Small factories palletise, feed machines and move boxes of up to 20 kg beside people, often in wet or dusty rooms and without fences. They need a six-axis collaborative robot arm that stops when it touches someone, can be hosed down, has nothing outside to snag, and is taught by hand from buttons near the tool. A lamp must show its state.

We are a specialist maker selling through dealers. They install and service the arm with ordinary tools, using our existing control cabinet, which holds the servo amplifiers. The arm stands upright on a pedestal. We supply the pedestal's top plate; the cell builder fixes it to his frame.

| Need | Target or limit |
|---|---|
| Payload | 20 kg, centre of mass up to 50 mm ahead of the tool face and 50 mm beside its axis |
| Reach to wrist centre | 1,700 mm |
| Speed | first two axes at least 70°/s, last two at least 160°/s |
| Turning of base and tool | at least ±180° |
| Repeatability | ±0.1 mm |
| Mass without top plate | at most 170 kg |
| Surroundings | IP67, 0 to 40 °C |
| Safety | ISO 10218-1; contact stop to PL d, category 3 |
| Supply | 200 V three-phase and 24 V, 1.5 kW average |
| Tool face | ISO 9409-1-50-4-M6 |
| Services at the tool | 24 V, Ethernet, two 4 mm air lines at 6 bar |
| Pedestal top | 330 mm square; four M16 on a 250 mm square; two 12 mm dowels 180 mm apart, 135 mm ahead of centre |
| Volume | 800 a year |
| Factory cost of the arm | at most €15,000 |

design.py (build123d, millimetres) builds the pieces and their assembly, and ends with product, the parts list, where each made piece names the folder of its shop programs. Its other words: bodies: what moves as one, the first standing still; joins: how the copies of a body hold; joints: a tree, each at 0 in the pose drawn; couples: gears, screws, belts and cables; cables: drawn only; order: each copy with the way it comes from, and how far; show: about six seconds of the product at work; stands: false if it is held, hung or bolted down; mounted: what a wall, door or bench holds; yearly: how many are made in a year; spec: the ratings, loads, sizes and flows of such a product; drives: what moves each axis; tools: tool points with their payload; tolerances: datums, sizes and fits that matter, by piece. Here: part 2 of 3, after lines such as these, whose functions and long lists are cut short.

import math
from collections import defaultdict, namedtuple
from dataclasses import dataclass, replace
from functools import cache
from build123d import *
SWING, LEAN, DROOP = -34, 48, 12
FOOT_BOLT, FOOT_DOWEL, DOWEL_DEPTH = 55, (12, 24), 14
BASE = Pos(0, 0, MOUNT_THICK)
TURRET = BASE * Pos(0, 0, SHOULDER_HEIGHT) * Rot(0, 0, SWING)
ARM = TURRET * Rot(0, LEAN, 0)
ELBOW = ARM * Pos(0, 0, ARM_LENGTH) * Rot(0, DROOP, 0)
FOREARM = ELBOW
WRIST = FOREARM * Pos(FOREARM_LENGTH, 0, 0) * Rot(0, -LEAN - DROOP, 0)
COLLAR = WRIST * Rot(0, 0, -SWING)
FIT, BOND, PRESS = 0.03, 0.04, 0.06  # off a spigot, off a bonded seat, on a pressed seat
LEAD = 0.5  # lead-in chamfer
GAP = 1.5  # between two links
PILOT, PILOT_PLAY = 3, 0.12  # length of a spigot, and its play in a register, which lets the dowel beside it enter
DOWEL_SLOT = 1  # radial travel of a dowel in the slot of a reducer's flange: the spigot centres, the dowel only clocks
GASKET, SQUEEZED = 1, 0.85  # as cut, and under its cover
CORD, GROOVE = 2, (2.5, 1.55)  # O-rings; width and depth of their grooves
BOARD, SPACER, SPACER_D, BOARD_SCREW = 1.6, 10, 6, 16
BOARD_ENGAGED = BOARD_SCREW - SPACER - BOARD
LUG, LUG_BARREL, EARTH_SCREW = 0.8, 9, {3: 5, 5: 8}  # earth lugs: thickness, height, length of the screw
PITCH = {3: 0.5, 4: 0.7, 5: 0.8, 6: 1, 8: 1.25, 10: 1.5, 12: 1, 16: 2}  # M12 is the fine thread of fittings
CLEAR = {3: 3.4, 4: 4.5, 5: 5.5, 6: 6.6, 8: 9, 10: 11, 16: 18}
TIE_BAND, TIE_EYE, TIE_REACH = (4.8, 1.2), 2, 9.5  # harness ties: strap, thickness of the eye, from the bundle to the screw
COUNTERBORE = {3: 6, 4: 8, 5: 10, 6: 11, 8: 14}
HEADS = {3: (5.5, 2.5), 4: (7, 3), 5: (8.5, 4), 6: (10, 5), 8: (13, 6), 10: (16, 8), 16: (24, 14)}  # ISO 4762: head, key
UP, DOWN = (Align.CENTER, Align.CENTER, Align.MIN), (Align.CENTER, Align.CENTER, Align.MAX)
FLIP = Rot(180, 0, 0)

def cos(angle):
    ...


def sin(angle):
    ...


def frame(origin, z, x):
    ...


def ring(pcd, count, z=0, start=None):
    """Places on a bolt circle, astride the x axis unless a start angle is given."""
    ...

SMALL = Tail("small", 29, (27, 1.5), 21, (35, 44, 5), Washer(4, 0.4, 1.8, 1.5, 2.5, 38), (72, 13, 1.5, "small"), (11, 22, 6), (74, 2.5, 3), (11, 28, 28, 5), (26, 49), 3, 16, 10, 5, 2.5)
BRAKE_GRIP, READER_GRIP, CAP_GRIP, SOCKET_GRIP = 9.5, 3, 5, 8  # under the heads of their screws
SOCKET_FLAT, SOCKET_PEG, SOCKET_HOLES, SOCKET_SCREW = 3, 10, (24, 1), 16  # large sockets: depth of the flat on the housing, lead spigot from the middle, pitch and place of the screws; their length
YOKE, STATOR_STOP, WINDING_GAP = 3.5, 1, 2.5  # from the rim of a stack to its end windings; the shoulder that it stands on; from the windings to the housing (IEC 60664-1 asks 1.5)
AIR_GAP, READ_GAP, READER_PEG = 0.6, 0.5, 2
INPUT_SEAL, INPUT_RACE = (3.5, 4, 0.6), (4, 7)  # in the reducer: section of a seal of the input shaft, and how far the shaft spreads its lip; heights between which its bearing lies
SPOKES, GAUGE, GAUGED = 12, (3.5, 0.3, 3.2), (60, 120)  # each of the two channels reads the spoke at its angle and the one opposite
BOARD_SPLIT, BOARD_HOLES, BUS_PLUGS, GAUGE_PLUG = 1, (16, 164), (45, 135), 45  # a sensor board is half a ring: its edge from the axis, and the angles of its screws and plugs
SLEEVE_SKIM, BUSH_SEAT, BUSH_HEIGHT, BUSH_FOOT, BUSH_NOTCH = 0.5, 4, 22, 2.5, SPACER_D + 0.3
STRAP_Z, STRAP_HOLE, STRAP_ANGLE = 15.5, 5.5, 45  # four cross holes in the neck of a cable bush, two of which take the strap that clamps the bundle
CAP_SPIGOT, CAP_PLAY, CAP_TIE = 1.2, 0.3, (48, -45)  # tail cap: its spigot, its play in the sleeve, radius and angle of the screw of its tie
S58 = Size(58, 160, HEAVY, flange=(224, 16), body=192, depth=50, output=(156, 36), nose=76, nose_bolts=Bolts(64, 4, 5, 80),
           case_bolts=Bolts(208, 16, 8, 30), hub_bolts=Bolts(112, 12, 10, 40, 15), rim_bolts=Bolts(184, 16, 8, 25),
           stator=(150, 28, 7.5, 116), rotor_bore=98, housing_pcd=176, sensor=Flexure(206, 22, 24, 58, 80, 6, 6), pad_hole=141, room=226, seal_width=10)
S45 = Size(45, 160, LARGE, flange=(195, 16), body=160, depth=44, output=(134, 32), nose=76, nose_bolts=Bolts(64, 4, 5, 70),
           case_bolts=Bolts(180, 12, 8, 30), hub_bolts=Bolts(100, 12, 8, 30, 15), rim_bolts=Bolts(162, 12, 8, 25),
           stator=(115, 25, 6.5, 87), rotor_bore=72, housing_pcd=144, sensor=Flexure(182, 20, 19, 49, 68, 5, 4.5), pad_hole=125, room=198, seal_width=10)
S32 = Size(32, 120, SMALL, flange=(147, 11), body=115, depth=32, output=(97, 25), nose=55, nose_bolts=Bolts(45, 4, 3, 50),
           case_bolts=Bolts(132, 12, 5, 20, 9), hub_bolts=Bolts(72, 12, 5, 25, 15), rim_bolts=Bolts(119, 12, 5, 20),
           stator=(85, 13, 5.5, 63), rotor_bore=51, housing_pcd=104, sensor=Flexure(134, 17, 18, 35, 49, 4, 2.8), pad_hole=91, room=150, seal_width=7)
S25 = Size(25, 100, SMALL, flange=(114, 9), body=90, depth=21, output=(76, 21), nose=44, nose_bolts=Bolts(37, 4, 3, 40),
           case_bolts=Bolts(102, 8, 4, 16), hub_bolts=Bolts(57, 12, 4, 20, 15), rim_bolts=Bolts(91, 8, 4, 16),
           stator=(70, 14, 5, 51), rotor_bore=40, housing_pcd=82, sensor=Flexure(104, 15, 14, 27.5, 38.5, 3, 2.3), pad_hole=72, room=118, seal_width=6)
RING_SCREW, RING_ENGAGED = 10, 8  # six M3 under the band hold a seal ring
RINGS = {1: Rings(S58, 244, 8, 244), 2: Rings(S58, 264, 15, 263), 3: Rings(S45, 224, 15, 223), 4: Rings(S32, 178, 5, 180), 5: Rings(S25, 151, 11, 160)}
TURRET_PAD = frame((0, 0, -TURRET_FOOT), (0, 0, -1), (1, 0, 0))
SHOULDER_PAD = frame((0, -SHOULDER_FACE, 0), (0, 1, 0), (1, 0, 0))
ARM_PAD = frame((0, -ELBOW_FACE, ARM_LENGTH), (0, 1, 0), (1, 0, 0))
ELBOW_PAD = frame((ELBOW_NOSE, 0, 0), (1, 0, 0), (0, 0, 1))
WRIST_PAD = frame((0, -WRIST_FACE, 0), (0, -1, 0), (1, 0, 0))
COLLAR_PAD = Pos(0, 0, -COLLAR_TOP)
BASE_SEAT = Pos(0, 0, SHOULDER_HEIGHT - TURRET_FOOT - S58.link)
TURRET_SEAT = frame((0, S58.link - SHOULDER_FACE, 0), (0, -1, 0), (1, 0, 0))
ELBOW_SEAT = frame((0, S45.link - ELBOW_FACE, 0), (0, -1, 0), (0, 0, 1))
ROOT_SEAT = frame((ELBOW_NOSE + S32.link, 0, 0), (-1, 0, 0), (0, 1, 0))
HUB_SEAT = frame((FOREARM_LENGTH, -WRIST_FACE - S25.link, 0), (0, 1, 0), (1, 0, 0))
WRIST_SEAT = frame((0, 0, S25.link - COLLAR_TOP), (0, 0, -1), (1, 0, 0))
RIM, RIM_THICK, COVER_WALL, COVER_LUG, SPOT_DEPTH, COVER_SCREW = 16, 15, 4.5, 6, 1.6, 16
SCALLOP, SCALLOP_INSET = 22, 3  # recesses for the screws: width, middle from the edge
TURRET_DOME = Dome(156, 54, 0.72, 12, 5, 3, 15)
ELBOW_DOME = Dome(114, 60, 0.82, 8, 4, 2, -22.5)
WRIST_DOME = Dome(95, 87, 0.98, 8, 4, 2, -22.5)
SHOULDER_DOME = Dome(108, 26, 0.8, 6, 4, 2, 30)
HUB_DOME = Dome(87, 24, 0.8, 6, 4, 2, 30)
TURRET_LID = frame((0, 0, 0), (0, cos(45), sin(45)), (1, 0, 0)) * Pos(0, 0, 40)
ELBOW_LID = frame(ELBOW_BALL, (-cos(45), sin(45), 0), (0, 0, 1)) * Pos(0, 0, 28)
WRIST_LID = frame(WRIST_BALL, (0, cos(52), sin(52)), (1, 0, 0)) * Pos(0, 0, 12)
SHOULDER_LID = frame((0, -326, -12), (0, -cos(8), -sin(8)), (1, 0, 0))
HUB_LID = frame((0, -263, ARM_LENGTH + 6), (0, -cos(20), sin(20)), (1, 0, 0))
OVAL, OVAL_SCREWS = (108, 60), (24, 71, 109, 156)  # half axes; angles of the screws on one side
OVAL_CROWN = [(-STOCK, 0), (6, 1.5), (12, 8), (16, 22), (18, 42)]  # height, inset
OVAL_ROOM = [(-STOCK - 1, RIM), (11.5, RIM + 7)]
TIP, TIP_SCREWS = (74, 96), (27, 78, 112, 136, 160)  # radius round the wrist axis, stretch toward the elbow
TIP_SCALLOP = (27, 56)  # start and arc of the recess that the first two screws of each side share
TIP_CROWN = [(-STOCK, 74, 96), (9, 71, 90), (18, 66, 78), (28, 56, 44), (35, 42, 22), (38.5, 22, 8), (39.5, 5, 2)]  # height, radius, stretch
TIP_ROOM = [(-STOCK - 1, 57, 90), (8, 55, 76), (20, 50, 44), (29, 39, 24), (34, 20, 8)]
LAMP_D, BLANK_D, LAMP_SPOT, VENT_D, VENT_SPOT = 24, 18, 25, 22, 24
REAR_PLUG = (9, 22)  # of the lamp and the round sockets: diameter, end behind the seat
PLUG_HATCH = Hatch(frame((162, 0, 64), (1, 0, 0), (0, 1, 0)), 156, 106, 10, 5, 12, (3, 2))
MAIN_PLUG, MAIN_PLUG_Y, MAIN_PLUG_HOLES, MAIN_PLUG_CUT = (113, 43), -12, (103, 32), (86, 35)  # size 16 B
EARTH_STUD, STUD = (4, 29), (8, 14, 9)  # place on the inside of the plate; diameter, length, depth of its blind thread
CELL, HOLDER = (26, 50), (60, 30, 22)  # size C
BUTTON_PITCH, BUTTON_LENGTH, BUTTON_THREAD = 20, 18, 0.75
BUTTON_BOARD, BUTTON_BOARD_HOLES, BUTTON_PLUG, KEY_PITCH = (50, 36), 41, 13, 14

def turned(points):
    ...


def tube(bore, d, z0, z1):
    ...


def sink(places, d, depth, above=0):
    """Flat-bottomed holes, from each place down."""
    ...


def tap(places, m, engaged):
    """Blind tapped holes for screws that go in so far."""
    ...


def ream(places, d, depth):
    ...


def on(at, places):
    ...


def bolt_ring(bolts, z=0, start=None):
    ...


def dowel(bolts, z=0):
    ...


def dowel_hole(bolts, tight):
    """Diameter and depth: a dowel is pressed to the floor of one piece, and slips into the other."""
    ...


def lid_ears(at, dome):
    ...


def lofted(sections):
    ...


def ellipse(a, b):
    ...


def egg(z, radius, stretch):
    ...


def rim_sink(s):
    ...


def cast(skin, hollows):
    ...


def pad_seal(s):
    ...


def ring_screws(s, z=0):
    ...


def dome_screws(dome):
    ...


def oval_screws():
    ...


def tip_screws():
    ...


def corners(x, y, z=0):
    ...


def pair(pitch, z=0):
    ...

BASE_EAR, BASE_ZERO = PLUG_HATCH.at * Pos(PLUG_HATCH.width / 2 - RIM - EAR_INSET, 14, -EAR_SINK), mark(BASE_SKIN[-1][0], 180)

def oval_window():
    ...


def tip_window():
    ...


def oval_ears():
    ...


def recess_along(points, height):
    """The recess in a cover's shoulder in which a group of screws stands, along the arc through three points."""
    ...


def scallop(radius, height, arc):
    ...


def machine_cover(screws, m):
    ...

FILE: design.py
def screw_pockets(screws):
    with Locations(*[Pos(p.position + p.position.normalized() * 2.5) * Pos(0, 0, COVER_LUG + SPOT_DEPTH) for p in screws]):
        Cone(7.5, 11, 30, align=UP, mode=Mode.SUBTRACT)


def oval_loft(rows):
    return lofted([Pos(0, 0, z) * ellipse(OVAL[0] - inset, OVAL[1] - inset) for z, inset in rows])


def oval_cover_skin():
    with BuildPart() as skin:
        add(oval_loft(OVAL_CROWN))
        for side in (1, -1):
            for first, last in (OVAL_SCREWS[:2], OVAL_SCREWS[2:]):
                way = [((OVAL[0] - SCALLOP_INSET) * cos(a), side * (OVAL[1] - SCALLOP_INSET) * sin(a)) for a in (first, (first + last) / 2, last)]
                add(recess_along(way, OVAL_CROWN[-1][0]), mode=Mode.SUBTRACT)
    return skin.part


def make_oval_cover():
    with BuildPart() as cover:
        cast(oval_cover_skin(), [oval_loft(OVAL_ROOM)])
        machine_cover(oval_screws(), 4)
    return cover.part


def tip_loft(rows):
    return lofted([egg(*row) for row in rows])


def tip_cover_skin():
    with BuildPart() as skin:
        add(tip_loft(TIP_CROWN))
        screws, (start, arc) = tip_screws(), TIP_SCALLOP
        screw_pockets(screws[2:5] + screws[7:])
        recess = scallop(TIP[0], TIP_CROWN[3][0], arc)
        with Locations(Rot(0, 0, start), Rot(0, 0, -start - arc)):
            add(recess, mode=Mode.SUBTRACT)
    return skin.part


def make_tip_cover():
    with BuildPart() as cover:
        cast(tip_cover_skin(), [tip_loft(TIP_ROOM)])
        machine_cover(tip_screws(), 4)
    return cover.part


def flat_gasket(outer, inner, screws, m):
    with BuildPart() as gasket:
        extrude(outer - inner, GASKET, (0, 0, 1))
        sink(screws, CLEAR[m], 0, GASKET)
    return gasket.part


def make_round_gasket(dome):
    return flat_gasket(Face(Wire.make_circle(dome.radius - 1)), Face(Wire.make_circle(dome.radius - RIM)), dome_screws(dome), dome.m)


def make_oval_gasket():
    return flat_gasket(ellipse(OVAL[0] - 1, OVAL[1] - 1), oval_window(), oval_screws(), 4)


def make_tip_gasket():
    return flat_gasket(egg(0, TIP[0] - 1, TIP[1]), tip_window(), tip_screws(), 4)


# ---------------------------------------------------------------- made parts of a drive
def motor_housing_profile(s):
    t, bore, top = s.tail, s.stator[0] / 2, -s.depth
    seat, ledge = t.bearing[1] / 2, s.bearing_top - t.bearing[2] - t.spring.fitted
    return [(t.ledge / 2, s.back, 0.3), (s.shell, s.back, LEAD), (s.shell, top - t.foot), (s.body / 2 - 0.5, top - t.foot, LEAD), (s.body / 2 - 0.5, top, LEAD),
            (bore, top, LEAD), (bore, s.stack_end), (bore - STATOR_STOP, s.stack_end, 0.2), (bore - STATOR_STOP, s.floor), (seat, s.floor, LEAD), (seat, ledge), (t.ledge / 2, ledge)]


def winding_pocket(s):
    """Bore and diameter of the groove behind the rear end winding."""
    return s.tail.bearing[1] + 6, s.stator[0] - 2 * STATOR_STOP - 1


def brake_screws(t, z=0):
    return ring(t.brake[0] - 2 * t.m - 5, 3, z, 180)


def lead_hole(s):
    return frame((s.shell, 0, s.lead_z), (1, 0, 0), (0, 1, 0))


def socket_flat(s):
    """The middle of a large drive's socket, on its flat; the screws go into the housing's back wall."""
    return lead_hole(s) * Pos(0, -SOCKET_PEG, -SOCKET_FLAT)


def earth_seat(s):
    """Under the flange of the housing, which is left bare so that it conducts."""
    t, radius = s.tail, s.shell + 1.3 * s.tail.m
    return Rot(0, 0, math.degrees((t.socket[1] / 2 + t.m) / radius)) * frame((radius, 0, -s.depth - t.foot), (0, 0, -1), (-1, 0, 0))


def make_motor_housing(s):
    t = s.tail
    with BuildPart() as housing:
        add(turned(motor_housing_profile(s)))
        add(tube(*winding_pocket(s), s.pocket, s.floor), mode=Mode.SUBTRACT)
        sink(ring(s.housing_pcd, 4, -s.depth), CLEAR[t.m], t.foot)
        sink(brake_screws(t, s.floor), t.m, s.floor - s.back)
        sink([lead_hole(s)], t.socket[3], t.wall + 3, 1)
        sink([earth_seat(s)], t.m, t.foot)
        if t is not SMALL:
            with Locations(socket_flat(s) * Pos(0, LEAD)):
                Box(s.shell, t.socket[2], SOCKET_FLAT + 1, align=UP, mode=Mode.SUBTRACT)
            tap(on(socket_flat(s), socket_screws(t)), 3, SOCKET_SCREW - SOCKET_GRIP)
    return housing.part


def shaft_seats(t):
    """Diameter of the brake's seat, its width over the flats, and the encoder's seat."""
    return t.bearing[0] - 1, t.bearing[0] - 2.6, t.bearing[0] - 3


def journal_diameter(t):
    return t.bearing[0] + 0.01  # k5; the wave washer keeps the bearing on its shoulder


def rotor_shaft_profile(s, grinding=0):
    t, top = s.tail, -s.depth
    hub, _, disc = [(d - BOND) / 2 for d in shaft_seats(t)]
    journal, rotor, collar, spigot = journal_diameter(t) / 2 + grinding, (s.rotor_bore - BOND) / 2, s.rotor_bore / 2 + 2, (t.bore + 3 - FIT) / 2
    shoulder, behind = t.bearing[0] / 2 + 1.5, s.bearing_top - t.bearing[2]
    return [(t.bore / 2, s.end), (disc, s.end, 0.3), (disc, s.brake_end - 1), (hub, s.brake_end - 1, 0.3), (hub, behind), (journal, behind, 0.3 + grinding), (journal, s.bearing_top),
            (shoulder, s.bearing_top), (shoulder, s.stack_end), (rotor, s.stack_end, LEAD), (rotor, s.stack_top), (collar, s.stack_top), (collar, top - 3),
            (s.nose / 2, top - 3), (s.nose / 2, top, 0.3), (spigot, top), (spigot, top + 2, 0.3), (t.bore / 2, top + 2)]


def make_rotor_shaft(s):
    t = s.tail
    with BuildPart() as shaft:
        add(turned(rotor_shaft_profile(s)))
        tap(bolt_ring(s.nose_bolts, -s.depth), s.nose_bolts.m, s.nose_engaged)
        with Locations(*pair(shaft_seats(t)[1] - BOND + 10, s.back)):  # flats that drive the brake disc
            Box(10, t.bearing[0], t.brake[1] + 2, align=DOWN, mode=Mode.SUBTRACT)
    return shaft.part


def hub_face(s):
    """Diameter of the face that bears on the reducer."""
    return s.hub_bolts.pcd + HEADS[s.hub_bolts.m][0]


def torque_sensor_profile(s):
    f, t, low, hub = s.sensor, s.tail, s.output[1], hub_face(s) / 2
    spigot, pilot, recess, bore, seat = (s.nose + 1 - PILOT_PLAY) / 2, (s.pilot - PILOT_PLAY) / 2, f.tip + 0.5, t.sleeve[0] / 2 - t.sleeve[1], t.sleeve_seat / 2
    return [(seat, low - PILOT, LEAD), (spigot, low - PILOT, LEAD), (spigot, low), (hub, low), (hub, low + 1), (f.d / 2, low + 1, 0.8),
            (f.d / 2, s.link, LEAD), (pilot, s.link), (pilot, s.link + PILOT, LEAD), (recess, s.link + PILOT), (recess, s.web_top),
            (s.well_radius, s.web_top, LEAD), (s.well_radius, s.well_z), (bore, s.well_z, LEAD), (bore, s.sleeve_top), (seat, s.sleeve_top)]


def sensor_window(s):
    """The corners of the middle line of a slot: out along one spoke, round a hub screw, and in along the next spoke."""
    f, pitch = s.sensor, 360 / SPOKES
    y = (f.spoke + f.slot) / 2
    leg = [f.root + f.slot / 2, math.sqrt((f.tip - f.slot / 2) ** 2 - y ** 2)]
    return [(x, y) for x in leg] + [(x * cos(pitch) + y * sin(pitch), x * sin(pitch) - y * cos(pitch)) for x in leg[::-1]]


def spoke_reliefs(s, z=0):
    """Places and diameter of the spot faces that lift the spokes off the reducer; their edges lie in the hub, behind the roots."""
    return ring(2 * s.sensor.root + s.sensor.slot, SPOKES, z, 0), 2 * s.sensor.slot + 2


def hub_screws(s, z=0):
    return bolt_ring(s.hub_bolts, z)[1:]  # the dowel has the first place


CHANNELS = [Location(), Rot(0, 0, 180)]


def on_board(t, angle, z=0):
    return ring(t.board_pcd, 1, z, angle)[0]


def board_screws(t, z=0):
    return [on_board(t, angle, z) for angle in BOARD_HOLES]


def make_torque_sensor(s):
    f, (a, b, c, e) = s.sensor, sensor_window(s)
    with BuildSketch() as window:
        with BuildLine(mode=Mode.PRIVATE):
            ways = [Line(a, b), RadiusArc(b, c, f.slot / 2 - f.tip), Line(c, e)]
        for way in ways:
            SlotArc(way, f.slot)
    with BuildPart() as sensor:
        add(turned(torque_sensor_profile(s)))
        with BuildSketch(Plane.XY.offset(s.web_top)):
            with PolarLocations(0, SPOKES):
                add(window.sketch)
        extrude(amount=f.web, dir=(0, 0, -1), mode=Mode.SUBTRACT)
        sink(*spoke_reliefs(s, s.output[1]), 0, 1)
        sink(hub_screws(s, s.web_top), CLEAR[s.hub_bolts.m], f.web)
        ream([dowel(s.hub_bolts, s.output[1]) * FLIP], *dowel_hole(s.hub_bolts, tight=True))
        sink(bolt_ring(s.rim_bolts, s.link), CLEAR[s.rim_bolts.m], f.height)
        sink(bolt_ring(s.rim_bolts, s.output[1] + 1 + rim_sink(s)), COUNTERBORE[s.rim_bolts.m], rim_sink(s))
        ream([dowel(s.rim_bolts, s.link)], *dowel_hole(s.rim_bolts, tight=True))
        for channel in CHANNELS:
            tap(on(channel, board_screws(s.tail, s.well_z)), 3, BOARD_ENGAGED)
    return sensor.part


def sleeve_steps(s):
    """Where the turned seat for the sensor begins, and where the bored seat for the tail cap ends."""
    return s.output[1] - PILOT - 1, s.brake_end + CAP_SPIGOT + 1


def make_cable_sleeve(s):
    """Pressed into the sensor; its tail runs on the nozzle of the tail cap."""
    t, (step, bored) = s.tail, sleeve_steps(s)
    outer, inner, seat, tail = t.sleeve[0] / 2, t.sleeve[0] / 2 - t.sleeve[1], (t.sleeve_seat + PRESS) / 2, t.tail_bore / 2
    return turned([(tail, s.end, LEAD), (outer, s.end), (outer, step - 1), (seat, step), (seat, s.sleeve_top, 0.3), (inner, s.sleeve_top), (inner, bored + 1), (tail, bored)])


def bush_neck(t):
    return t.board[0] / 2 - 0.3


def spacer_places(t):
    return [at for channel in CHANNELS for at in on(channel, board_screws(t))]


def cable_bush_profile(t):
    bore, seat, neck, collar, foot = t.bundle / 2, (t.sleeve[0] - CAP_PLAY) / 2 - t.sleeve[1], bush_neck(t), t.board[0] / 2 + 0.8, t.board_pcd / 2
    low, under = LEAD - BUSH_SEAT, SPACER - 0.3
    return [(bore, low, LEAD), (seat, low, 0.3), (seat, 0), (foot, 0, 0.3), (foot, BUSH_FOOT, 0.3), (collar, BUSH_FOOT), (collar, under, 0.2), (neck, under), (neck, BUSH_HEIGHT, 0.3), (bore, BUSH_HEIGHT, -1.5)]


def strap_holes(t):
    return [Rot(0, 0, STRAP_ANGLE + 90 * k) * frame((bush_neck(t), 0, STRAP_Z), (1, 0, 0), (0, 1, 0)) for k in range(4)]


def make_cable_bush(t):
    """Anchors the harness to the sensor's hub, ahead of all plugs and past the spokes. The boards shut it in, and their spacers stand in four notches of its foot."""
    with BuildPart() as bush:
        add(turned(cable_bush_profile(t)))
        sink(spacer_places(t), BUSH_NOTCH, 0, BUSH_FOOT)
        sink(strap_holes(t), STRAP_HOLE, bush_neck(t) - t.bundle / 2 + 1, 1)
    return bush.part


def cap_register(t):
    return 2 * encoder_radius(t) + 7


def cap_screws(t, z=0):
    return ring(t.cap[0] - 12, 2, z, 45)


def socket_screws(t, z=0):
    return [Pos(0, y, z) for y in (3, 10)] if t is SMALL else on(Pos(0, SOCKET_HOLES[1]), pair(SOCKET_HOLES[0], z))


CAP_SOCKET = frame((0, SMALL.bundle / 2 + SMALL.cap[2] + SMALL.socket[1] / 2, -SMALL.cap_height), (0, 0, -1), (0, 1, 0))


def cap_threads(t):
    """A small cap carries the drive's socket, a large one a harness tie."""
    return (on(CAP_SOCKET, socket_screws(t)), 3) if t is SMALL else ([ring(2 * CAP_TIE[0], 1, -t.cap_height, CAP_TIE[1])[0] * FLIP], 5)


def cap_groove(t):
    """Room for the ends of sleeve and shaft and for the encoder ring: the nozzle inside it, its diameter, its floor."""
    return t.tail_bore - CAP_PLAY, 2 * encoder_radius(t) + 2, -t.reader[2] - 1


def tail_cap_profile(t):
    (d, _, mouth), bore, spigot, low = t.cap, t.bundle / 2, (cap_register(t) - PILOT_PLAY) / 2, -t.cap_height
    return [(bore, low, -mouth), (d / 2, low, -2), (d / 2, 0, LEAD), (spigot, 0), (spigot, CAP_SPIGOT, 0.3), (bore, CAP_SPIGOT, LEAD)]


def make_tail_cap(t):
    """Covers the encoder, bears the sleeve's tail, and gives the bundle a round mouth that stands still."""
    (nozzle, room, floor), (threads, m) = cap_groove(t), cap_threads(t)
    with BuildPart() as cap:
        add(turned(tail_cap_profile(t)))
        add(turned([(nozzle / 2, floor), (room / 2, floor), (room / 2, CAP_SPIGOT), (nozzle / 2 - LEAD, CAP_SPIGOT), (nozzle / 2, CAP_SPIGOT - LEAD)]), mode=Mode.SUBTRACT)
        with Locations(((nozzle + room) / 4, 0, floor)):  # window for the reader and its lead
            Box(t.cap[0], t.reader[1] + 2, t.cap_height, align=(Align.MIN, Align.CENTER, Align.MIN), mode=Mode.SUBTRACT)
        sink(cap_screws(t), CLEAR[3], CAP_GRIP)
        sink(cap_screws(t, -CAP_GRIP), COUNTERBORE[3], t.cap_height)
        sink(threads, m, t.cap_height)
    return cap.part


def seal_ring_profile(r):
    s = r.size
    spigot, lip, step = (s.room - PILOT_PLAY) / 2, s.seal_bore / 2 + 2.5, s.mouth + r.shown
    outside = [(r.carrier / 2, step, LEAD)] + ([(lip, step), (lip, s.seal_top, LEAD)] if step < s.seal_top else [])
    return [(s.room / 2 - 4, s.mouth - 4), (spigot, s.mouth - 4, LEAD), (spigot, s.mouth), (r.carrier / 2, s.mouth, LEAD), *outside,
            (s.seal_bore / 2, s.seal_top, LEAD), (s.seal_bore / 2, s.seal_z), (s.room / 2 - 4, s.seal_z)]


def ring_grip(r):
    return min(4, r.shown - 3)


def make_seal_ring(r):
    heads = ring_screws(r.size, r.size.mouth + ring_grip(r))
    with BuildPart() as carrier:
        add(turned(seal_ring_profile(r)))
        sink(heads, CLEAR[3], ring_grip(r))
        sink(heads, COUNTERBORE[3], 0, r.shown)
    return carrier.part


def band_profile(r):
    s = r.size
    bore, skirt, low, under = (s.sensor.d + BOND) / 2, s.seal_bore / 2 + 5.5, s.mouth + r.shown + GAP, s.seal_top + GAP
    inside = [(skirt, under), (skirt, low)] if low < under else []
    return [(bore, under, LEAD), *inside, (r.band / 2, low, LEAD), (r.band / 2, s.link, LEAD), (bore, s.link, LEAD)]


def make_band(r):
    return turned(band_profile(r))


def make_sensor_board(t):
    with BuildPart() as board:
        add(tube(*t.board, 0, BOARD))
        split(bisect_by=Plane.ZX.offset(BOARD_SPLIT))
        sink(board_screws(t), 3.2, 0, BOARD)
    return board.part


def make_button_board():
    with BuildPart() as board:
        Box(*BUTTON_BOARD, BOARD, align=UP)
        sink(pair(BUTTON_BOARD_HOLES), 3.2, 0, BOARD)
    return board.part


# ---------------------------------------------------------------- bought parts
# Reducers, motors, brakes, encoders and lip seals are wide-bore, flat variants that their makers build to order; cams are drawn round, and teeth, rollers, coils and the output bearing's seal left out
# A reducer is a closed, greased unit. Its hollow input shaft has a seal at each end and a four-point bearing, drawn as a ridge, which takes the cam's thrust and locates the rotor both ways
def spline_radius(s):
    return s.size * 2.54 / 2


def input_seals(s):
    """Where the two seals of the input shaft stand, in the case and in the output."""
    return 1 - s.depth, 8.5


def make_reducer_case(s):
    t, body, teeth, race = s.tail, (s.body - FIT) / 2, spline_radius(s) + 0.4, s.output[0] / 2 + 0.4
    spigot, low, bore, seal, seal_z = (s.stator[0] - FIT) / 2, -s.depth, (s.nose + 1) / 2, s.nose / 2 + INPUT_SEAL[0], input_seals(s)[0]
    slot_width, slot_depth = dowel_hole(s.case_bolts, tight=False)
    with BuildPart() as case:
        add(turned([(bore, low - 2), (spigot, low - 2, LEAD), (spigot, low), (body, low, 0.8), (body, 0), (s.flange[0] / 2, 0, LEAD), (s.flange[0] / 2, s.flange[1]),
                    (body, s.flange[1]), (body, s.output[1] - 1, 0.8), (race, s.output[1] - 1), (race, 2), (teeth, 2), (teeth, low + 5), (seal, low + 5), (seal, seal_z), (bore, seal_z)]))
        sink(bolt_ring(s.case_bolts), CLEAR[s.case_bolts.m], 0, s.flange[1])
        with BuildSketch(Plane(Rot(0, 0, s.case_bolts.pin) * Pos(s.case_bolts.pcd / 2, 0))):
            SlotCenterToCenter(DOWEL_SLOT, slot_width)
        extrude(amount=slot_depth, mode=Mode.SUBTRACT)
        sink(ring(s.housing_pcd, 4, low), t.m, 0, t.foot + 2)
    return case.part


def hub_thread(s):
    return s.hub_bolts.length - s.sensor.web + 2


def make_reducer_output(s):
    cup, (d, top), bore, seal_z = spline_radius(s), s.output, (s.nose + 1) / 2, input_seals(s)[1]
    with BuildPart() as output:
        add(turned([(cup - 1, 6 - s.depth), (cup, 6 - s.depth), (cup, 2.3), (d / 2, 2.3), (d / 2, top, LEAD), (bore, top, LEAD), (bore, 2.3), (cup - 1, 2.3)]))
        add(tube(0, s.nose + 4, INPUT_RACE[0] - FIT, INPUT_RACE[1] + FIT), mode=Mode.SUBTRACT)
        add(tube(0, s.nose + 2 * INPUT_SEAL[0], seal_z, seal_z + INPUT_SEAL[1]), mode=Mode.SUBTRACT)
        sink(hub_screws(s, top), s.hub_bolts.m, hub_thread(s))
        sink([dowel(s.hub_bolts, top)], *dowel_hole(s.hub_bolts, tight=False))
    return output.part


def make_wave_generator(s):
    bore, shaft, cam, low = s.tail.bore / 2, s.nose / 2, spline_radius(s) - 1.3, -s.depth
    with BuildPart() as generator:
        add(turned([(bore + 1.5, low, LEAD), (shaft, low), (shaft, low + 7), (cam, low + 7), (cam, low / 2 + 2), (shaft, low / 2 + 2),
                    (shaft, s.nose_top), (bore, s.nose_top, LEAD), (bore, low + 2.5), (bore + 1.5, low + 2.5)]))
        add(tube(s.nose, s.nose + 3.6, *INPUT_RACE))
        sink(bolt_ring(s.nose_bolts, s.nose_top), CLEAR[s.nose_bolts.m], s.nose_bolts.length)
    return generator.part


def make_input_seal(s):
    shaft, (thick, width, lip) = s.nose / 2, INPUT_SEAL
    return turned([(shaft + 1, 0), (shaft + thick, 0), (shaft + thick, width), (shaft + 1, width), (shaft - lip, width / 2 + 0.5), (shaft - lip, width / 2 - 0.5)])


def make_stator(s):
    outer, inner, coil, turns = (s.stator[0] - BOND) / 2, s.stator[3] / 2, s.stator[2], s.stator[0] / 2 - YOKE
    return turned([(inner + 1.3, s.stack_end - coil, 1.5), (turns, s.stack_end - coil, 1.5), (turns, s.stack_end), (outer, s.stack_end, 0.3), (outer, s.stack_top),
                   (turns, s.stack_top), (turns, s.stack_top + coil, 1.5), (inner + 1.3, s.stack_top + coil, 1.5), (inner + 1.3, s.stack_top),
                   (inner, s.stack_top), (inner, s.stack_end), (inner + 1.3, s.stack_end)])


def make_rotor(s):
    outer = s.stator[3] / 2 - AIR_GAP
    return turned([(s.rotor_bore / 2, s.stack_end), (outer, s.stack_end), (outer, s.stack_top), (s.rotor_bore / 2, s.stack_top, LEAD)])


def ball_track(t, side):
    bore, d, width = t.bearing
    r = (bore + d) / 4 + side
    return [(r, -width), (r, -0.7 * width - side), (r + 1, -0.7 * width - side), (r + 1, -0.3 * width + side), (r, -0.3 * width + side), (r, 0)]


def make_bearing_inner(t):
    bore, d, width = t.bearing
    return turned([(bore / 2, -width, 0.3), *ball_track(t, -0.1), (bore / 2, 0, 0.3)])


def make_bearing_outer(t):
    bore, d, width = t.bearing
    return turned([(d / 2, -width, 0.3), *ball_track(t, 0.1), (d / 2, 0, 0.3)])


def make_wave_washer(t):
    """Drawn as fitted. It preloads the floating rotor bearing against the reducer's input bearing."""
    (_, d, width), w, points = t.bearing, t.spring, 12 * t.spring.waves
    angles = [360 * k / points for k in range(points)]
    edges = [Edge.make_spline([Vector(r * cos(a), r * sin(a), (w.fitted - w.thick) * sin(w.waves * a / 2) ** 2 - w.fitted - width) for a in angles], periodic=True, parameters=list(range(points + 1)))
             for r in (d / 2 - 0.2 - w.width, d / 2 - 0.2)]
    with BuildPart() as washer:
        add(Solid.extrude(Face.make_surface_from_curves(*edges), (0, 0, w.thick)))
    return washer.part


def encoder_radius(t):
    return shaft_seats(t)[2] / 2 + 5


def reader_screws(t, z=0):
    return [Pos(encoder_radius(t) + READ_GAP + t.reader[0] / 2, side * (t.reader[1] / 2 - 4), z) for side in (-1, 1)]


def reader_pegs(t, z=0):
    return [Pos(encoder_radius(t) + READ_GAP + t.reader[0] - 2.5, side * (t.reader[1] / 2 - 8), z) for side in (-1, 1)]


def make_brake(t):
    (d, length, *_), hub, spigot, register = t.brake, shaft_seats(t)[0] / 2, (t.ledge - FIT) / 2, cap_register(t) / 2
    with BuildPart() as brake:
        add(turned([(hub + 3.4, 1.5 - length), (register, 1.5 - length), (register, -length, 0.3), (d / 2, -length, LEAD), (d / 2, 0), (spigot, 0), (spigot, 2, 0.3),
                    (hub + 1, 2), (hub + 1, -1.5), (d / 2 - 12, -1.5), (d / 2 - 12, -4.5), (hub + 3.4, -4.5)]))
        sink(brake_screws(t), CLEAR[t.m], length)
        sink(brake_screws(t, -BRAKE_GRIP), 2 * t.m, length)
        sink(reader_screws(t, -length) + cap_screws(t, -length), 3, 0, 6)
        sink(reader_pegs(t, -length), READER_PEG, 0, READER_PEG + 1)
    return brake.part


def make_brake_disc(t):
    hub, flats, _ = shaft_seats(t)
    with BuildPart() as disc:
        add(turned([(0, 1 - t.brake[1]), (hub / 2 + 3, 1 - t.brake[1]), (hub / 2 + 3, -4.3), (t.brake[0] / 2 - 12.5, -4.3), (t.brake[0] / 2 - 12.5, -1.7), (0, -1.7)]))
        with BuildSketch():
            Circle(hub / 2)
            Rectangle(flats, hub, mode=Mode.INTERSECT)
        extrude(amount=-t.brake[1], mode=Mode.SUBTRACT)
    return disc.part


def make_encoder_ring(t):
    bore, outer = shaft_seats(t)[2] / 2, encoder_radius(t)
    return turned([(bore, -t.reader[2]), (outer, -t.reader[2]), (outer, -1), (bore, -1, LEAD)])


def make_encoder_reader(t):
    with BuildPart() as reader:
        with Locations((encoder_radius(t) + READ_GAP + t.reader[0] / 2, 0)):
            Box(*t.reader, align=DOWN)
        with Locations(*reader_pegs(t)):
            Cylinder((READER_PEG - FIT) / 2, READER_PEG, align=UP)
        sink(reader_screws(t), CLEAR[3], READER_GRIP)
        sink(reader_screws(t, -READER_GRIP), 6.2, t.reader[2])
    return reader.part


def make_drive_socket(t):  # socket and its two latched plugs as one piece
    """Motor and earth have one chamber and plug, brake and encoder the other; a gap of 6 lies between them."""
    high, wide, long, hole = t.socket
    with BuildPart() as socket:
        Box(wide, long, high, align=UP)
        chamfer(socket.edges().filter_by(Axis.Y).group_by(Axis.Z)[-1], 1.5)  # keyed
        with Locations((0, -2)):
            Box(6, long, high, align=(Align.CENTER, Align.MAX, Align.MIN), mode=Mode.SUBTRACT)
        sink(socket_screws(t, SOCKET_GRIP), CLEAR[3], SOCKET_GRIP)
        sink(socket_screws(t, SOCKET_GRIP), COUNTERBORE[3], 0, high)
        if t is not SMALL:  # the spigot that takes the stator's leads through the wall
            with Locations((0, SOCKET_PEG)):
                Cylinder((hole - CAP_PLAY) / 2, t.wall - SOCKET_FLAT, align=DOWN)
    return socket.part


def make_lead_grommet():
    seat = SMALL.socket[3] / 2 + 0.1
    return turned([(1.5, -SMALL.wall - 1), (seat, -SMALL.wall - 1, 0.3), (seat, 0), (seat + 1, 0), (seat + 1, 1), (1.5, 1, LEAD)])


def tie_loop(bundle):
    """The middle of the bundle, from the screw of its tie; it runs along y."""
    return Pos(-bundle / 2 - TIE_REACH, 0, bundle / 2 + TIE_BAND[1])


def make_harness_tie(bundle):  # drawn closed, without its pawl
    width, thick = TIE_BAND
    with BuildPart() as tie:
        Cylinder(5, TIE_EYE, align=UP)
        Box(bundle / 2 + TIE_REACH + 1, width, TIE_EYE, align=(Align.MAX, Align.CENTER, Align.MIN))
        with Locations(tie_loop(bundle) * Rot(90, 0, 0)):
            Cylinder(bundle / 2 + thick - 0.1, width)
            Cylinder(bundle / 2, width, mode=Mode.SUBTRACT)
        sink([Location()], CLEAR[5], 0, TIE_EYE)
    return tie.part


def make_harness_strap(t, bundle):  # drawn closed, without its pawl
    """Threaded through two holes of a cable bush, it draws the bundle against the wall between them."""
    width, thick = TIE_BAND
    inner, outer = (t.bundle - thick) / 2, bush_neck(t) + thick / 2
    a, b, c, e = [(side * r * sin(STRAP_ANGLE), r * cos(STRAP_ANGLE)) for side, r in ((1, inner), (1, outer), (-1, outer), (-1, inner))]
    with BuildPart() as strap:
        with BuildSketch(Plane.XY.offset(STRAP_Z)):
            with BuildLine(mode=Mode.PRIVATE):
                ways = [Line(a, b), ThreePointArc(b, (0, outer), c), Line(c, e), ThreePointArc(e, (0, inner - bundle), a)]
            for way in ways:
                SlotArc(way, thick)
        extrude(amount=width / 2, both=True)
    return strap.part


def make_lip_seal(s):
    shaft, bore, low, top = s.sensor.d / 2, s.seal_bore / 2, s.seal_z, s.seal_top
    return turned([(bore - 2, low), (bore, low, LEAD), (bore, top), (shaft, top), (shaft + 0.8, top - 1.5), (shaft, low + 2.5), (shaft, low + 1), (shaft + 2, low + 1), (shaft + 2.5, top - 2), (bore - 2, top - 2)])


def gauge_seats(s):
    """On both flanks of a spoke near its outer end, half way up, where a tilt of the link strains them least."""
    x, z = sensor_window(s)[1][0] - GAUGE[0] / 2, (s.output[1] + 1 + s.web_top) / 2
    return [Pos(x, side * (s.sensor.spoke + BOND + GAUGE[1]) / 2, z) for side in (-1, 1)]


def make_strain_gauge():
    with BuildPart() as gauge:
        Box(*GAUGE)
    return gauge.part


def make_board_spacer():
    return tube(3.2, SPACER_D, 0, SPACER)


def make_o_ring(bore):
    with BuildPart() as seal:
        Torus((bore + CORD) / 2, CORD / 2)
    return seal.part


def make_cap_screw(m, length):
    head, key = HEADS[m]
    with BuildPart() as screw:
        add(turned([(0, -length), (m / 2, -length, m / 10), (m / 2, 0), (head / 2, 0), (head / 2, m, m / 12), (0, m)]))
        with BuildSketch(Plane.XY.offset(m)):
            RegularPolygon(key / 2, 6, major_radius=False)
        extrude(amount=-0.55 * m, mode=Mode.SUBTRACT)
    return screw.part


def make_button_screw(m, length):  # ISO 7380
    with BuildPart() as screw:
        add(turned([(0, -length), (m / 2, -length, m / 10), *[(r * m, z * m) for r, z in ((0.5, 0), (0.95, 0), (0.95, 0.1), (0.75, 0.38), (0.42, 0.55), (0, 0.55))]]))
        with BuildSketch(Plane.XY.offset(0.55 * m)):
            RegularPolygon((m + 1) / 4, 6, major_radius=False)
        extrude(amount=-m / 3, mode=Mode.SUBTRACT)
    return screw.part


def make_foot_dowel():  # ISO 2338
    d, length = FOOT_DOWEL
    return turned([(0, 0), (d / 2, 0, 1), (d / 2, length, 1), (0, length)])


def make_dowel(d):  # ISO 2338
    return turned([(0, 0), (d / 2, 0, d / 10), (d / 2, 2 * d, d / 10), (0, 2 * d)])


def make_foot_washer():  # ISO 7089 M16
    return tube(17, 30, 0, 3)


def make_earth_lug(m):
    with BuildPart() as lug:
        Cylinder((m + 2.8) / 2, LUG, align=UP)
        with Locations((0, -m)):
            Box(3, 2 * m, LUG, align=UP)
        with Locations((0, -2 * m)):
            Cylinder(1.7, LUG_BARREL, align=UP)
        sink([Location()], m + 0.3, 0, LUG)
        sink(ring(m + 0.3, 8), 0.7, 0, LUG)  # between its teeth
    return lug.part


def make_earth_stud():  # ISO 13918 IT
    d, length, thread = STUD
    with BuildPart() as stud:
        Cylinder(d / 2, length, align=DOWN)
        sink([Location()], 5, thread)
    return stud.part


def make_main_socket():
    with BuildPart() as socket:
        with BuildSketch():
            RectangleRounded(*MAIN_PLUG, 4)
        extrude(amount=4)
        with BuildSketch():
            RectangleRounded(MAIN_PLUG[0] - 20, MAIN_PLUG[1], 5)
        extrude(amount=28)
        Box(MAIN_PLUG_CUT[0] - 6, MAIN_PLUG_CUT[1] - 3, 6, align=DOWN)
        sink(corners(*MAIN_PLUG_HOLES), CLEAR[4], 0, 4)
    return socket.part


def make_main_plug():  # drawn mated, without the locking levers
    with BuildPart() as hood:
        with BuildSketch(Plane.XY.offset(28)):
            RectangleRounded(MAIN_PLUG[0] - 20, MAIN_PLUG[1], 5)
        extrude(amount=42, taper=3)
        with BuildSketch(Plane.XY.offset(70)):  # gland of the cable to the cabinet
            RegularPolygon(17, 6)
        extrude(amount=16)
        with Locations(*pair(50, 36)):  # locking pegs
            Cylinder(3, MAIN_PLUG[1] + 8, rotation=(90, 0, 0))
    return hood.part


def round_socket_shell():  # IEC 61076-2, M12; with the keyed plug of its lead mated at the back
    with BuildPart() as shell:
        add(turned([(0, -REAR_PLUG[1]), (REAR_PLUG[0] / 2, -REAR_PLUG[1], LEAD), (REAR_PLUG[0] / 2, -10), (6, -10, LEAD), (6, 0), (7.5, 0), (7.5, 13, LEAD), (5.5, 13), (5.5, 6), (4, 6), (4, 12), (0, 12)]))
        with BuildSketch():
            RegularPolygon(8.5, 6, major_radius=False)
        extrude(amount=4)
    return shell.part


def make_round_socket():
    with BuildPart() as socket:
        add(round_socket_shell())
        with Locations((4, 0, 12)):  # the keyway of coding A
            Box(2, 1.5, 6, align=DOWN, mode=Mode.SUBTRACT)
    return socket.part


def make_ethernet_socket():
    with BuildPart() as socket:
        add(round_socket_shell())
        with Locations((0, 0, 12)), PolarLocations(0, 2, 45, 180):  # the cross of coding X
            Box(9, 0.8, 6, align=DOWN, mode=Mode.SUBTRACT)
    return socket.part

def make_air_fitting():
    with BuildPart() as fitting:
        with BuildSketch():
            RegularPolygon(5, 6, major_radius=False)
        extrude(amount=6)
        barbs = [point for z in (-12, -10) for point in ((1.4, z), (1.8, z + 2))] + [(1.5, -8), (1.5, -6)]
        add(turned([(0, -12), *barbs, (2.5, -6, LEAD), (2.5, 0), (4.8, 0), (4.8, 14), (3.5, 14), (3.5, 15), (4.8, 15), (4.8, 17), (0, 17)]))
        sink([Pos(0, 0, 17)], 4, 13)
        sink([Pos(0, 0, 17)], 2.2, 29)
    return fitting.part


def make_teach_button():  # body and plunger as one piece
    return turned([(0, -BUTTON_LENGTH), (5, -BUTTON_LENGTH), (5, -12), (6, -12, LEAD), (6, 0), (7, 0), (7, 1.5, LEAD), (4.5, 1.5), (4.5, 3.5, LEAD), (0, 3.5)])


def make_lamp():  # with the keyed plug of its lead mated at the back
    with BuildPart() as lamp:
        Cylinder(LAMP_D / 2, 20, align=UP)
        fillet(lamp.edges().sort_by(Axis.Z)[-1], 7)
        Cylinder(6, 12, align=DOWN)
        Cylinder(REAR_PLUG[0] / 2, REAR_PLUG[1], align=DOWN)
    return lamp.part


def make_vent_plug():
    return turned([(0, -8), (6, -8, LEAD), (6, 0), (VENT_D / 2, 0), (VENT_D / 2, 3, 1.5), (0, 3)])


def make_blanking_plug():
    with BuildPart() as plug:
        add(turned([(0, -8), (6, -8, LEAD), (6, 0), (BLANK_D / 2, 0), (BLANK_D / 2, 2, LEAD), (0, 2)]))
        with BuildSketch(Plane.XY.offset(2)):
            RegularPolygon(2.5, 6, major_radius=False)
        extrude(amount=-4, mode=Mode.SUBTRACT)
    return plug.part


CELL_SEAT = frame((-CELL[1] / 2, 0, -2 - CELL[0] / 2), (1, 0, 0), (0, 1, 0))


def make_battery():
    return turned([(0, 0), (CELL[0] / 2, 0, LEAD), (CELL[0] / 2, CELL[1] - 1.5, LEAD), (3.5, CELL[1] - 1.5), (3.5, CELL[1]), (0, CELL[1])])


def make_battery_holder():
    with BuildPart() as holder:
        Box(*HOLDER, align=DOWN)
        fillet(holder.edges().filter_by(Axis.Z), 3)
        sink([CELL_SEAT], CELL[0], 0, CELL[1])
        with Locations((0, 0, CELL_SEAT.position.Z)):
            Box(CELL[1], CELL[0] - 1, HOLDER[2], align=DOWN, mode=Mode.SUBTRACT)
        with Locations(*pair(CELL[1] - 2, -2)):  # slits that let the side walls spring over the cell
            Box(2, HOLDER[1], HOLDER[2], align=DOWN, mode=Mode.SUBTRACT)
    return holder.part


# ---------------------------------------------------------------- list of pieces
CAST, WROUGHT, SPRING_STEEL, STAINLESS, ACETAL, WHITE, BLUE = "aluminium A356", "aluminium 6061-T6", "alloy steel 42CrMo4", "stainless steel 304", "acetal (POM)", "#f3f2ee paint", "#1f3d8f paint"
PIECES = {}


def made(name, material, finish):
    PIECES[name] = {"folder": name.lower().replace(" ", "_"), "material": material, "finish": finish}
    return name


def bought(name, sold_as, material, finish, grams, threads=None):
    PIECES[name] = {"bought": sold_as, "material": material, "finish": finish, "grams": grams, **({"threads": threads} if threads else {})}
    return name


def tapped(places, m, depth):
    return [{"male": False, "d": m, "pitch": PITCH[m], "from": list(at.position), "to": list((at * Pos(0, 0, depth)).position)} for at in places]


def barrel(m, length, pitch=None):
    return [{"male": True, "d": m, "pitch": pitch or PITCH[m], "from": [0, 0, 0], "to": [0, 0, -length]}]


def cap_screw(m, length):  # class 12.9, set in thread lock
    PIECES[f"Cap screw M{m}x{length}"] = {"bought": f"ISO4762 M{m}x{length}", "finish": "blackened steel"}
    return f"Cap screw M{m}x{length}"


def stainless_screw(use, m, length):  # class A2-70, for all that lie outside the seals; set in sealant, which also fills the counterbores of the seal rings flush
    PIECES[f"{use} screw M{m}"] = {"bought": f"ISO4762 M{m}x{length}", "material": STAINLESS, "finish": "stainless steel"}
    return f"{use} screw M{m}"


def button_screw(use, m, length):  # those of the plates are set in sealant, as are all fittings; earth screws go in dry
    PIECES[f"{use} screw M{m}x{length}"] = {"bought": f"ISO7380 M{m}x{length}", "material": STAINLESS, "finish": "stainless steel"}
    return f"{use} screw M{m}x{length}"


# Reducer: continuous and peak torque in N m, grams of case, output and wave generator. Motor: N m, amperes, grams of stator and rotor.
REDUCERS = {58: (1573, 2392, 8750, 3750, 2550), 45: (630, 882, 5870, 2370, 1820), 32: (216, 353, 2280, 930, 810), 25: (108, 157, 1100, 410, 290)}
MOTORS = {58: (10, 8.5, 1750, 670), 45: (4.3, 5.5, 920, 370), 32: (1.4, 1.6, 330, 120), 25: (1.0, 1.3, 230, 85)}
BRAKES = {"heavy": (1800, 280), "large": (1100, 160), "small": (250, 38)}  # grams of body and disc
EFFICIENCY, MOTOR_PEAK = 0.7, 2.8

# ---------------------------------------------------------------- where every copy stands, and the order of assembly
PLACES, BODIES, JOINS, JOINTS, COUPLES, DRIVES = defaultdict(list), defaultdict(list), [], [], [], []


def copies(name, body, *places):
    names = [f"{name}-{len(PLACES[name]) + k + 1}" for k in range(len(places))]
    PLACES[name] += places
    BODIES[body] += names
    return names


def copy(name, body, place):
    return copies(name, body, place)[0]


def put(names, at, travel):
    """A step along the z of a frame; from below if the travel is negative."""
    return {"put": [names] if isinstance(names, str) else names, "from": list(Plane(at).z_dir * math.copysign(1, travel)), "travel": abs(travel)}


def group(name, steps):
    return {"group": name, "steps": steps}


def screws(name, body, at, places, length):
    """Screws that come in along z; from below if the length is negative."""
    return put(copies(name, body, *[at * p * Rot(0 if length > 0 else 180, 0, 0) for p in places]), at, length + math.copysign(12, length))


def fit_o_ring(body, at, bore, travel=20):
    PIECES[f"O-ring {bore}"] = {"bought": f"ORING {bore}x{CORD}", "material": "rubber NBR", "finish": "black rubber"}
    return put(copy(f"O-ring {bore}", body, at * Pos(0, 0, -GROOVE[1] / 2)), at, travel)


def fit_earth(body, at, m, side=1):
    """The lug's teeth bite into a bare machined face. On an ear it is turned over, so that its wire leaves inward."""
    lug = bought(f"Earth lug M{m}", f"bare crimp ring terminal M{m} with locking teeth, {'0.25-1' if m == 3 else '0.75-4'} mm2, bent up", "phosphor bronze", "tin", 0.1 * m)
    return [put(copy(lug, body, at if side > 0 else at * Pos(0, 0, LUG) * Rot(0, 0, 90) * FLIP), at, 20), screws(button_screw("Earth", m, EARTH_SCREW[m]), body, at, [Pos(0, 0, LUG)], EARTH_SCREW[m])]


def fit_dowel(bolts, body, holder, at, name="Dowel", **grade):
    """Pressed into the face at this frame."""
    PIECES[f"{name} {bolts.m}"] = {"bought": f"ISO2338 {bolts.m}x{2 * bolts.m}", **grade}
    pin = copy(f"{name} {bolts.m}", body, at * Pos(0, 0, -bolts.m))
    JOINS.append([pin, holder, "press"])
    return put(pin, at, 20)


# An axis: the link that holds the drive, its seat, the link on the sensor, its pad, the link that moves, the range, the angle as drawn, degrees a second.
Joint = namedtuple("Joint", "size host seat link pad moves sense low high angle speed")
AXES = {1: Joint(S58, "base", BASE * BASE_SEAT, "turret", TURRET * TURRET_PAD, "turret", 1, -210, 210, SWING + 180, 80),
        2: Joint(S58, "turret", TURRET * TURRET_SEAT, "lower arm", ARM * SHOULDER_PAD, "lower arm", -1, -180, 180, LEAN, 80),
        3: Joint(S45, "elbow", ELBOW * ELBOW_SEAT, "lower arm", ARM * ARM_PAD, "elbow", 1, -67, 247, -DROOP, 120),
        4: Joint(S32, "forearm", FOREARM * ROOT_SEAT, "elbow", ELBOW * ELBOW_PAD, "forearm", 1, -210, 210, 0, 130),
        5: Joint(S25, "forearm", FOREARM * HUB_SEAT, "wrist", WRIST * WRIST_PAD, "wrist", -1, -180, 180, LEAN + DROOP - 90, 180),
        6: Joint(S25, "wrist", WRIST * WRIST_SEAT, "flange", COLLAR * COLLAR_PAD, "flange", -1, -210, 210, -SWING, 180)}


def output_frame(n):
    """The drive's frame, turned with its output."""
    return AXES[n].pad * Rot(180, 0, 0) * Pos(0, 0, -AXES[n].size.link)


def socket_seat(n):
    """A large drive has its socket on the motor's side. A small one has no room there, and carries it on its back. The plugs face -y."""
    j = AXES[n]
    return j.seat * (Pos(0, 0, j.size.brake_end) * CAP_SOCKET if j.size.tail is SMALL else socket_flat(j.size))


EARS = {"base": ("base", {"earth": BASE * BASE_EAR}), "turret": ("turret", lid_ears(TURRET * TURRET_LID, TURRET_DOME)),
        "shoulder": ("lower arm", lid_ears(ARM * SHOULDER_LID, SHOULDER_DOME)), "hub": ("lower arm", lid_ears(ARM * HUB_LID, HUB_DOME)),
        "elbow": ("elbow", lid_ears(ELBOW * ELBOW_LID, ELBOW_DOME)), "forearm": ("forearm", {use: FOREARM * at for use, at in oval_ears().items()}),
        "wrist": ("wrist", lid_ears(WRIST * WRIST_LID, WRIST_DOME))}
Tie = namedtuple("Tie", "body seat place bundle")  # the face that it is screwed to, how it lies there, the diameter that it holds


def cap_tie(n, bundle, side):
    """Turned about its screw until the bundle points at the drive's axis."""
    j = AXES[n]
    seat = j.seat * Rot(0, 0, CAP_TIE[1]) * Pos(CAP_TIE[0], 0, j.size.cap_back) * FLIP
    return Tie(j.host, seat, seat * Rot(0, 0, side * math.degrees(math.acos(-tie_loop(bundle).position.X / CAP_TIE[0]))), bundle)


def ear_tie(name, bundle, hangs=True):
    body, ears = EARS[name]
    return Tie(body, ears["tie"], ears["tie"] * Pos(0, 0, TIE_EYE) * FLIP if hangs else ears["tie"], bundle)


TIES = {1: cap_tie(1, 26, 1), 2: cap_tie(2, 26, -1), "shoulder": ear_tie("shoulder", 24), "hub": ear_tie("hub", 24), 3: cap_tie(3, 24, -1),
        "forearm": ear_tie("forearm", 19), "wrist": ear_tie("wrist", 16, hangs=False)}


# The strap on each sensor: the diameter that it holds, and the side of the bush that it draws the bundle to, which is the outside of the next bend.
Strap = namedtuple("Strap", "bundle turn")
STRAPS = {1: Strap(26, 180), 2: Strap(24, 0), 3: Strap(24, 0), 4: Strap(19, 180), 5: Strap(16, 90), 6: Strap(16, 180)}


def strap_seat(n):
    return output_frame(n) * Pos(0, 0, AXES[n].size.well_z) * Rot(0, 0, STRAPS[n].turn)


def fit_strap(n, bush):
    """Threaded on the bench, and drawn tight when the harness is in."""
    name = bought(f"Harness strap {STRAPS[n].bundle}", f"releasable cable tie {TIE_BAND[0]} wide", "PA6", "black plastic", 1)
    PIECES[name]["flexible"] = True
    strap = copy(name, AXES[n].link, strap_seat(n))
    JOINS.append([strap, bush, "tie"])
    return {"put": [strap], "in_place": "threaded"}


def fit_tie(tie):
    name = bought(f"Harness tie {tie.bundle}", f"releasable cable tie {TIE_BAND[0]} wide with mounting eye M5", "PA6", "black plastic", 1.2)
    return [put(copy(name, tie.body, tie.place), tie.seat, 40), screws(cap_screw(5, 12), tie.body, tie.seat, [Pos(0, 0, TIE_EYE)], 12)]


def fit_ears(name):
    body, ears = EARS[name]
    return (fit_earth(body, ears["earth"], 5, -1) if "earth" in ears else []) + (fit_tie(TIES[name]) if "tie" in ears else [])


def fit_drive(n):
    """Builds the cartridge of an axis on the bench, bolts it into its link and fits the seal."""
    j = AXES[n]
    s, t, at, host, rotor, link = j.size, j.size.tail, j.seat, j.host, f"J{n} rotor", f"{SEATS[n]}-1"
    rated, peak, *grams = REDUCERS[s.size]
    torque, amperes, stator_grams, rotor_grams = MOTORS[s.size]
    reducer = f"strain wave reducer, sealed hollow unit {s.size}, {s.ratio} to 1, {rated} N m continuous, bore {t.bore}, crossed roller output bearing, four-point input bearing"
    motor = f"frameless torque motor {s.stator[0]} x {s.stator[1]}, bore {s.rotor_bore}, {torque} N m, 200 V {amperes} A"
    bearing = "thin section bearing {} x {} x {}, radial".format(*t.bearing)
    brake = f"spring-applied brake {t.brake[2]} N m, 24 V, bore {shaft_seats(t)[0]}, {t.brake[0]} x {t.brake[1]}"
    encoder = f"magnetic encoder ring and reader {2 * encoder_radius(t):g}, bore {shaft_seats(t)[2]}, absolute 20 bit"
    large, grade = t is not SMALL, t.brake[3]
    floor, back, tail = (at * Pos(0, 0, z) for z in (s.bearing_top, s.back, s.brake_end))

    case = copy(bought(f"Reducer {s.size} housing", reducer, "alloy steel", "grey steel", grams[0], tapped(ring(s.housing_pcd, 4, -s.depth), t.m, t.foot + 2)), host, at)
    output = copy(bought(f"Reducer {s.size} flexspline and output", reducer, "bearing steel", "bright steel", grams[1], tapped(hub_screws(s, s.output[1]), s.hub_bolts.m, -hub_thread(s))), j.link, output_frame(n))
    generator = copy(bought(f"Reducer {s.size} wave generator", reducer, "alloy steel", "bright steel", grams[2]), rotor, at)
    bought(f"Reducer {s.size} input seal", reducer, "rubber FKM", "black rubber", round(s.nose / 14))
    seals = [copy(f"Reducer {s.size} input seal", body, place * Pos(0, 0, z)) for body, place, z in zip((host, j.link), (at, output_frame(n)), input_seals(s))]
    shaft = copy(made(f"Rotor shaft {s.size}", "steel C45", "blackened steel"), rotor, at)
    magnets = copy(bought(f"Motor {s.size} rotor", motor, "steel ring with neodymium magnets", "nickel", rotor_grams), rotor, at)
    stator = copy(bought(f"Motor {s.size} stator", motor, "laminated silicon steel and copper", "copper", stator_grams), host, at)
    housing = copy(made(f"Motor housing {s.size}", WROUGHT, "aluminium"), host, at)
    inner = copy(bought(f"Rotor bearing {t.name} inner ring", bearing, "bearing steel", "bright steel", 45 if large else 7), rotor, floor)
    outer = copy(bought(f"Rotor bearing {t.name} outer ring", bearing, "bearing steel", "bright steel", 60 if large else 8), host, floor)
    spring = copy(bought(f"Wave washer {t.name}", f"wave washer for bearing preload, {t.bearing[1]} mm, {t.spring.waves} waves, {t.spring.free} high free, {t.spring.newtons} N at {t.spring.fitted}",
                         "spring steel", "blackened steel", 4.2 if large else 0.7), host, floor)
    socket = copy(bought(f"Drive socket {t.name}", f"keyed two-chamber connector, 4 motor contacts 400 V {23 if large else 9} A, 8 signal contacts", "PBT-GF30", "black plastic", 20 if large else 10), host, socket_seat(n))
    magnet = copy(bought(f"Brake {grade} body", brake, "steel", "zinc steel", BRAKES[grade][0], tapped(reader_screws(t, -t.brake[1]) + cap_screws(t, -t.brake[1]), 3, 6)), host, back)
    disc = copy(bought(f"Brake {grade} disc", brake, "steel", "dark grey steel", BRAKES[grade][1]), rotor, back)
    scale = copy(bought(f"Encoder {t.name} ring", encoder, "steel", "blackened steel", 60 if large else 20), rotor, tail)
    reader = copy(bought(f"Encoder {t.name} reader", encoder, "PBT-GF30", "black plastic", 10 if large else 4), host, tail)
    cap = copy(made(f"Tail cap {t.name}", ACETAL, "black plastic"), host, tail)
    JOINS.extend([[magnets, shaft, "glue"], [inner, shaft, "press"], [stator, housing, "glue"], [scale, shaft, "glue"]])

    axis, still = list(Plane(at).z_dir * j.sense), host if j.moves == j.link else j.link
    JOINTS.append({"name": f"J{n}", "type": "hinge", "on": still, "moves": j.moves, "at": list((at * Pos(0, 0, s.output[1] / 2)).position), "axis": axis, "range": [j.low - j.angle, j.high - j.angle]})
    JOINTS.append({"name": rotor, "type": "hinge", "on": host, "moves": rotor, "at": list(floor.position), "axis": axis})
    COUPLES.append({"follows": rotor, "drive": f"J{n}", "ratio": -s.ratio if still == host else s.ratio, "between": [generator, output], "unit": True})
    DRIVES.append({"joint": f"J{n}", "by": [stator, magnets], "rated": round(min(rated, torque * s.ratio * EFFICIENCY)),
                   "peak": round(min(peak, MOTOR_PEAK * torque * s.ratio * EFFICIENCY)), "speed": j.speed, "brake": True})

    fit_socket = [put(socket, socket_seat(n), 15), screws(cap_screw(3, SOCKET_SCREW), host, socket_seat(n), socket_screws(t, SOCKET_GRIP), SOCKET_SCREW)]
    if large:
        on_housing, on_cap = fit_socket, fit_tie(TIES[n])
    else:
        grommet = copy(bought("Lead grommet", f"rubber grommet for a {t.socket[3]} mm hole, bore 3", "rubber NBR", "black rubber", 0.1), host, at * lead_hole(s))
        JOINS.append([grommet, housing, "press"])
        on_housing, on_cap = [put(grommet, at * lead_hole(s), 15)], fit_socket
    steps = [group(f"J{n} shaft", [{"put": [shaft]}, put(magnets, at, s.end), put([inner, outer], at, s.end)]),
             group(f"J{n} motor", [{"put": [housing]}, put(spring, at, 70), put(stator, at, 60), *fit_earth(host, at * earth_seat(s), t.m), *on_housing]),
             group(f"J{n} drive", [{"put": [case, output, generator, *seals]}, put(f"@J{n} shaft", at, -30),
                                   screws(cap_screw(*s.nose_bolts[2:4]), rotor, at, bolt_ring(s.nose_bolts, s.nose_top), s.nose_bolts.length),
                                   put(f"@J{n} motor", at, s.end), screws(cap_screw(t.m, t.short), host, at, ring(s.housing_pcd, 4, -s.depth - t.foot), -60),
                                   put([magnet, disc], at, -50), screws(cap_screw(t.m, t.long), host, back, brake_screws(t, -BRAKE_GRIP), -30),
                                   put([scale, reader], at, -20), screws(cap_screw(3, 8), host, tail, reader_screws(t, -READER_GRIP), -8),
                                   put(cap, at, -20), screws(cap_screw(3, 10), host, tail, cap_screws(t, -CAP_GRIP), -10), *on_cap]),
             fit_dowel(s.case_bolts, host, link, at * dowel(s.case_bolts)), put(f"@J{n} drive", at, s.link - s.cap_back + 30),
             screws(cap_screw(*s.case_bolts[2:4]), host, at, bolt_ring(s.case_bolts, s.flange[1]), s.link)]
    holder = link
    if n in RINGS:
        holder = copy(made(f"Seal ring J{n}", WROUGHT, BLUE if RINGS[n].carrier > RINGS[n].band else "aluminium"), host, at)
        steps += [fit_o_ring(host, at * Pos(0, 0, s.mouth), s.room), put(holder, at, 30), screws(stainless_screw("Ring", 3, RING_SCREW), host, at, ring_screws(s, s.mouth + ring_grip(RINGS[n])), 20)]
    seal = copy(bought(f"Lip seal {s.size}", f"rotary shaft seal {s.sensor.d} x {s.seal_bore} x {s.seal_width}, type AS, fkm", "rubber FKM", "black rubber", s.size), host, at)
    JOINS.append([seal, holder, "press"])
    return steps + [put(seal, at, 30)]


def gauged_spokes():
    """Each channel, and the angle of a spoke that it reads."""
    return [(k, angle + opposite) for k, angle in enumerate(GAUGED) for opposite in (0, 180)]


def fit_sensor(n):
    """Builds the torque sensor of an axis on the bench, where it is wired, programmed, and calibrated warm and cold; then bolts its rim to the link."""
    j = AXES[n]
    s, t, at = j.size, j.size.tail, output_frame(n)
    sensor, well = copy(made(f"Torque sensor {s.size}", SPRING_STEEL, "nickel"), j.link, at), at * Pos(0, 0, s.well_z)
    gauges = copies(bought("Strain gauge", "foil strain gauge, linear, 1000 ohm, compensated for steel, encapsulated, with leads", "polyimide", "copper", 0.01), j.link,
                    *[at * Rot(0, 0, angle) * seat for _, angle in gauged_spokes() for seat in gauge_seats(s)])
    sleeve = copy(made(f"Cable sleeve {s.size}", STAINLESS, "stainless steel"), j.link, at)
    bush = copy(made(f"Cable bush {t.name}", ACETAL, "black plastic"), j.link, well)
    JOINS.extend([[sleeve, sensor, "press"], *[[gauge, sensor, "glue"] for gauge in gauges]])
    steps = [{"put": [sensor]}, put(sleeve, at, -30), fit_dowel(s.hub_bolts, j.link, sensor, at * dowel(s.hub_bolts, s.output[1]) * FLIP),
             fit_dowel(s.rim_bolts, j.link, sensor, at * dowel(s.rim_bolts, s.link)), put(gauges, at, 20), put(bush, at, 30),
             *[step for channel in CHANNELS for step in fit_board(f"Sensor board {t.name}", j.link, well * channel, board_screws(t))], fit_strap(n, bush)]
    if n in RINGS:
        band = copy(made(f"Band J{n}", WROUGHT, "aluminium" if RINGS[n].carrier > RINGS[n].band else BLUE), j.link, at)
        JOINS.append([band, sensor, "glue"])
        steps.append(put(band, at, 40))
    return [group(f"J{n} sensor", steps), fit_o_ring(j.link, j.pad, pad_seal(s), 30), put(f"@J{n} sensor", at, -45),
            screws(cap_screw(*s.rim_bolts[2:4]), j.link, at, bolt_ring(s.rim_bolts, s.output[1] + 1 + rim_sink(s)), -s.rim_bolts.length)]


def fit_board(name, body, at, places):
    spacer = bought("Board spacer", f"aluminium round spacer M3 x {SPACER}, plain, outside {SPACER_D}", "aluminium", "aluminium", 0.55)
    return [put(copies(spacer, body, *on(at, places)), at, 20), put(copy(made(name, "FR4", "green"), body, at * Pos(0, 0, SPACER)), at, 30),
            screws(cap_screw(3, BOARD_SCREW), body, at * Pos(0, 0, SPACER + BOARD), places, BOARD_SCREW)]


def close_joint(n):
    """Bolts the sensor's hub to the reducer through the link's opening; the screws pass outside the boards."""
    j = AXES[n]
    return screws(cap_screw(*j.size.hub_bolts[2:4]), j.link, output_frame(n), hub_screws(j.size, j.size.web_top), 80)


def fit_cover(name, body, at, places, m, fittings=()):
    top = at * Pos(0, 0, SQUEEZED)
    cover = copy(made(f"{name} cover", CAST, WHITE), body, top)
    aside = [group(f"{name} cover", [{"put": [cover]}, *fittings])] if fittings else []
    return [*aside, put(copy(made(f"{name} gasket", "rubber NBR", "grey rubber"), body, at), at, 90), put(f"@{name} cover" if fittings else cover, at, 90),
            screws(stainless_screw("Cover", m, COVER_SCREW), body, top * Pos(0, 0, COVER_LUG), places, COVER_SCREW)]


def fit_plate(name, at, thick, length, places, fittings=(), finish="stainless steel"):
    at = BASE * at
    top = at * Pos(0, 0, SQUEEZED)
    plate = copy(made(f"{name} plate", STAINLESS, finish), "base", top)
    aside = [group(name, [{"put": [plate]}, *fittings])] if fittings else []
    return [*aside, put(copy(made(f"{name} gasket", "rubber NBR", "grey rubber"), "base", at), at, 30), put(f"@{name}" if fittings else plate, at, 40),
            screws(button_screw("Plate", 4, length), "base", top * Pos(0, 0, thick), places, length)]


SEATS = {1: "Base", 2: "Turret", 3: "Elbow housing", 4: "Forearm root", 5: "Forearm", 6: "Wrist housing"}
PADS = {1: "Turret", 2: "Lower arm", 3: "Lower arm", 4: "Elbow housing", 5: "Wrist housing", 6: "Collar"}
for name, body, at in (("Base", "base", BASE), ("Turret", "turret", TURRET), ("Lower arm", "lower arm", ARM), ("Elbow housing", "elbow", ELBOW),
                       ("Forearm", "forearm", FOREARM), ("Wrist housing", "wrist", WRIST), ("Collar", "flange", COLLAR)):
    copy(made(name, CAST, WHITE), body, at)
copy(made("Forearm root", WROUGHT, WHITE), "forearm", AXES[4].seat)

PANEL = BASE * PLUG_HATCH.at * Pos(0, 0, SQUEEZED + PLUG_HATCH.thick)
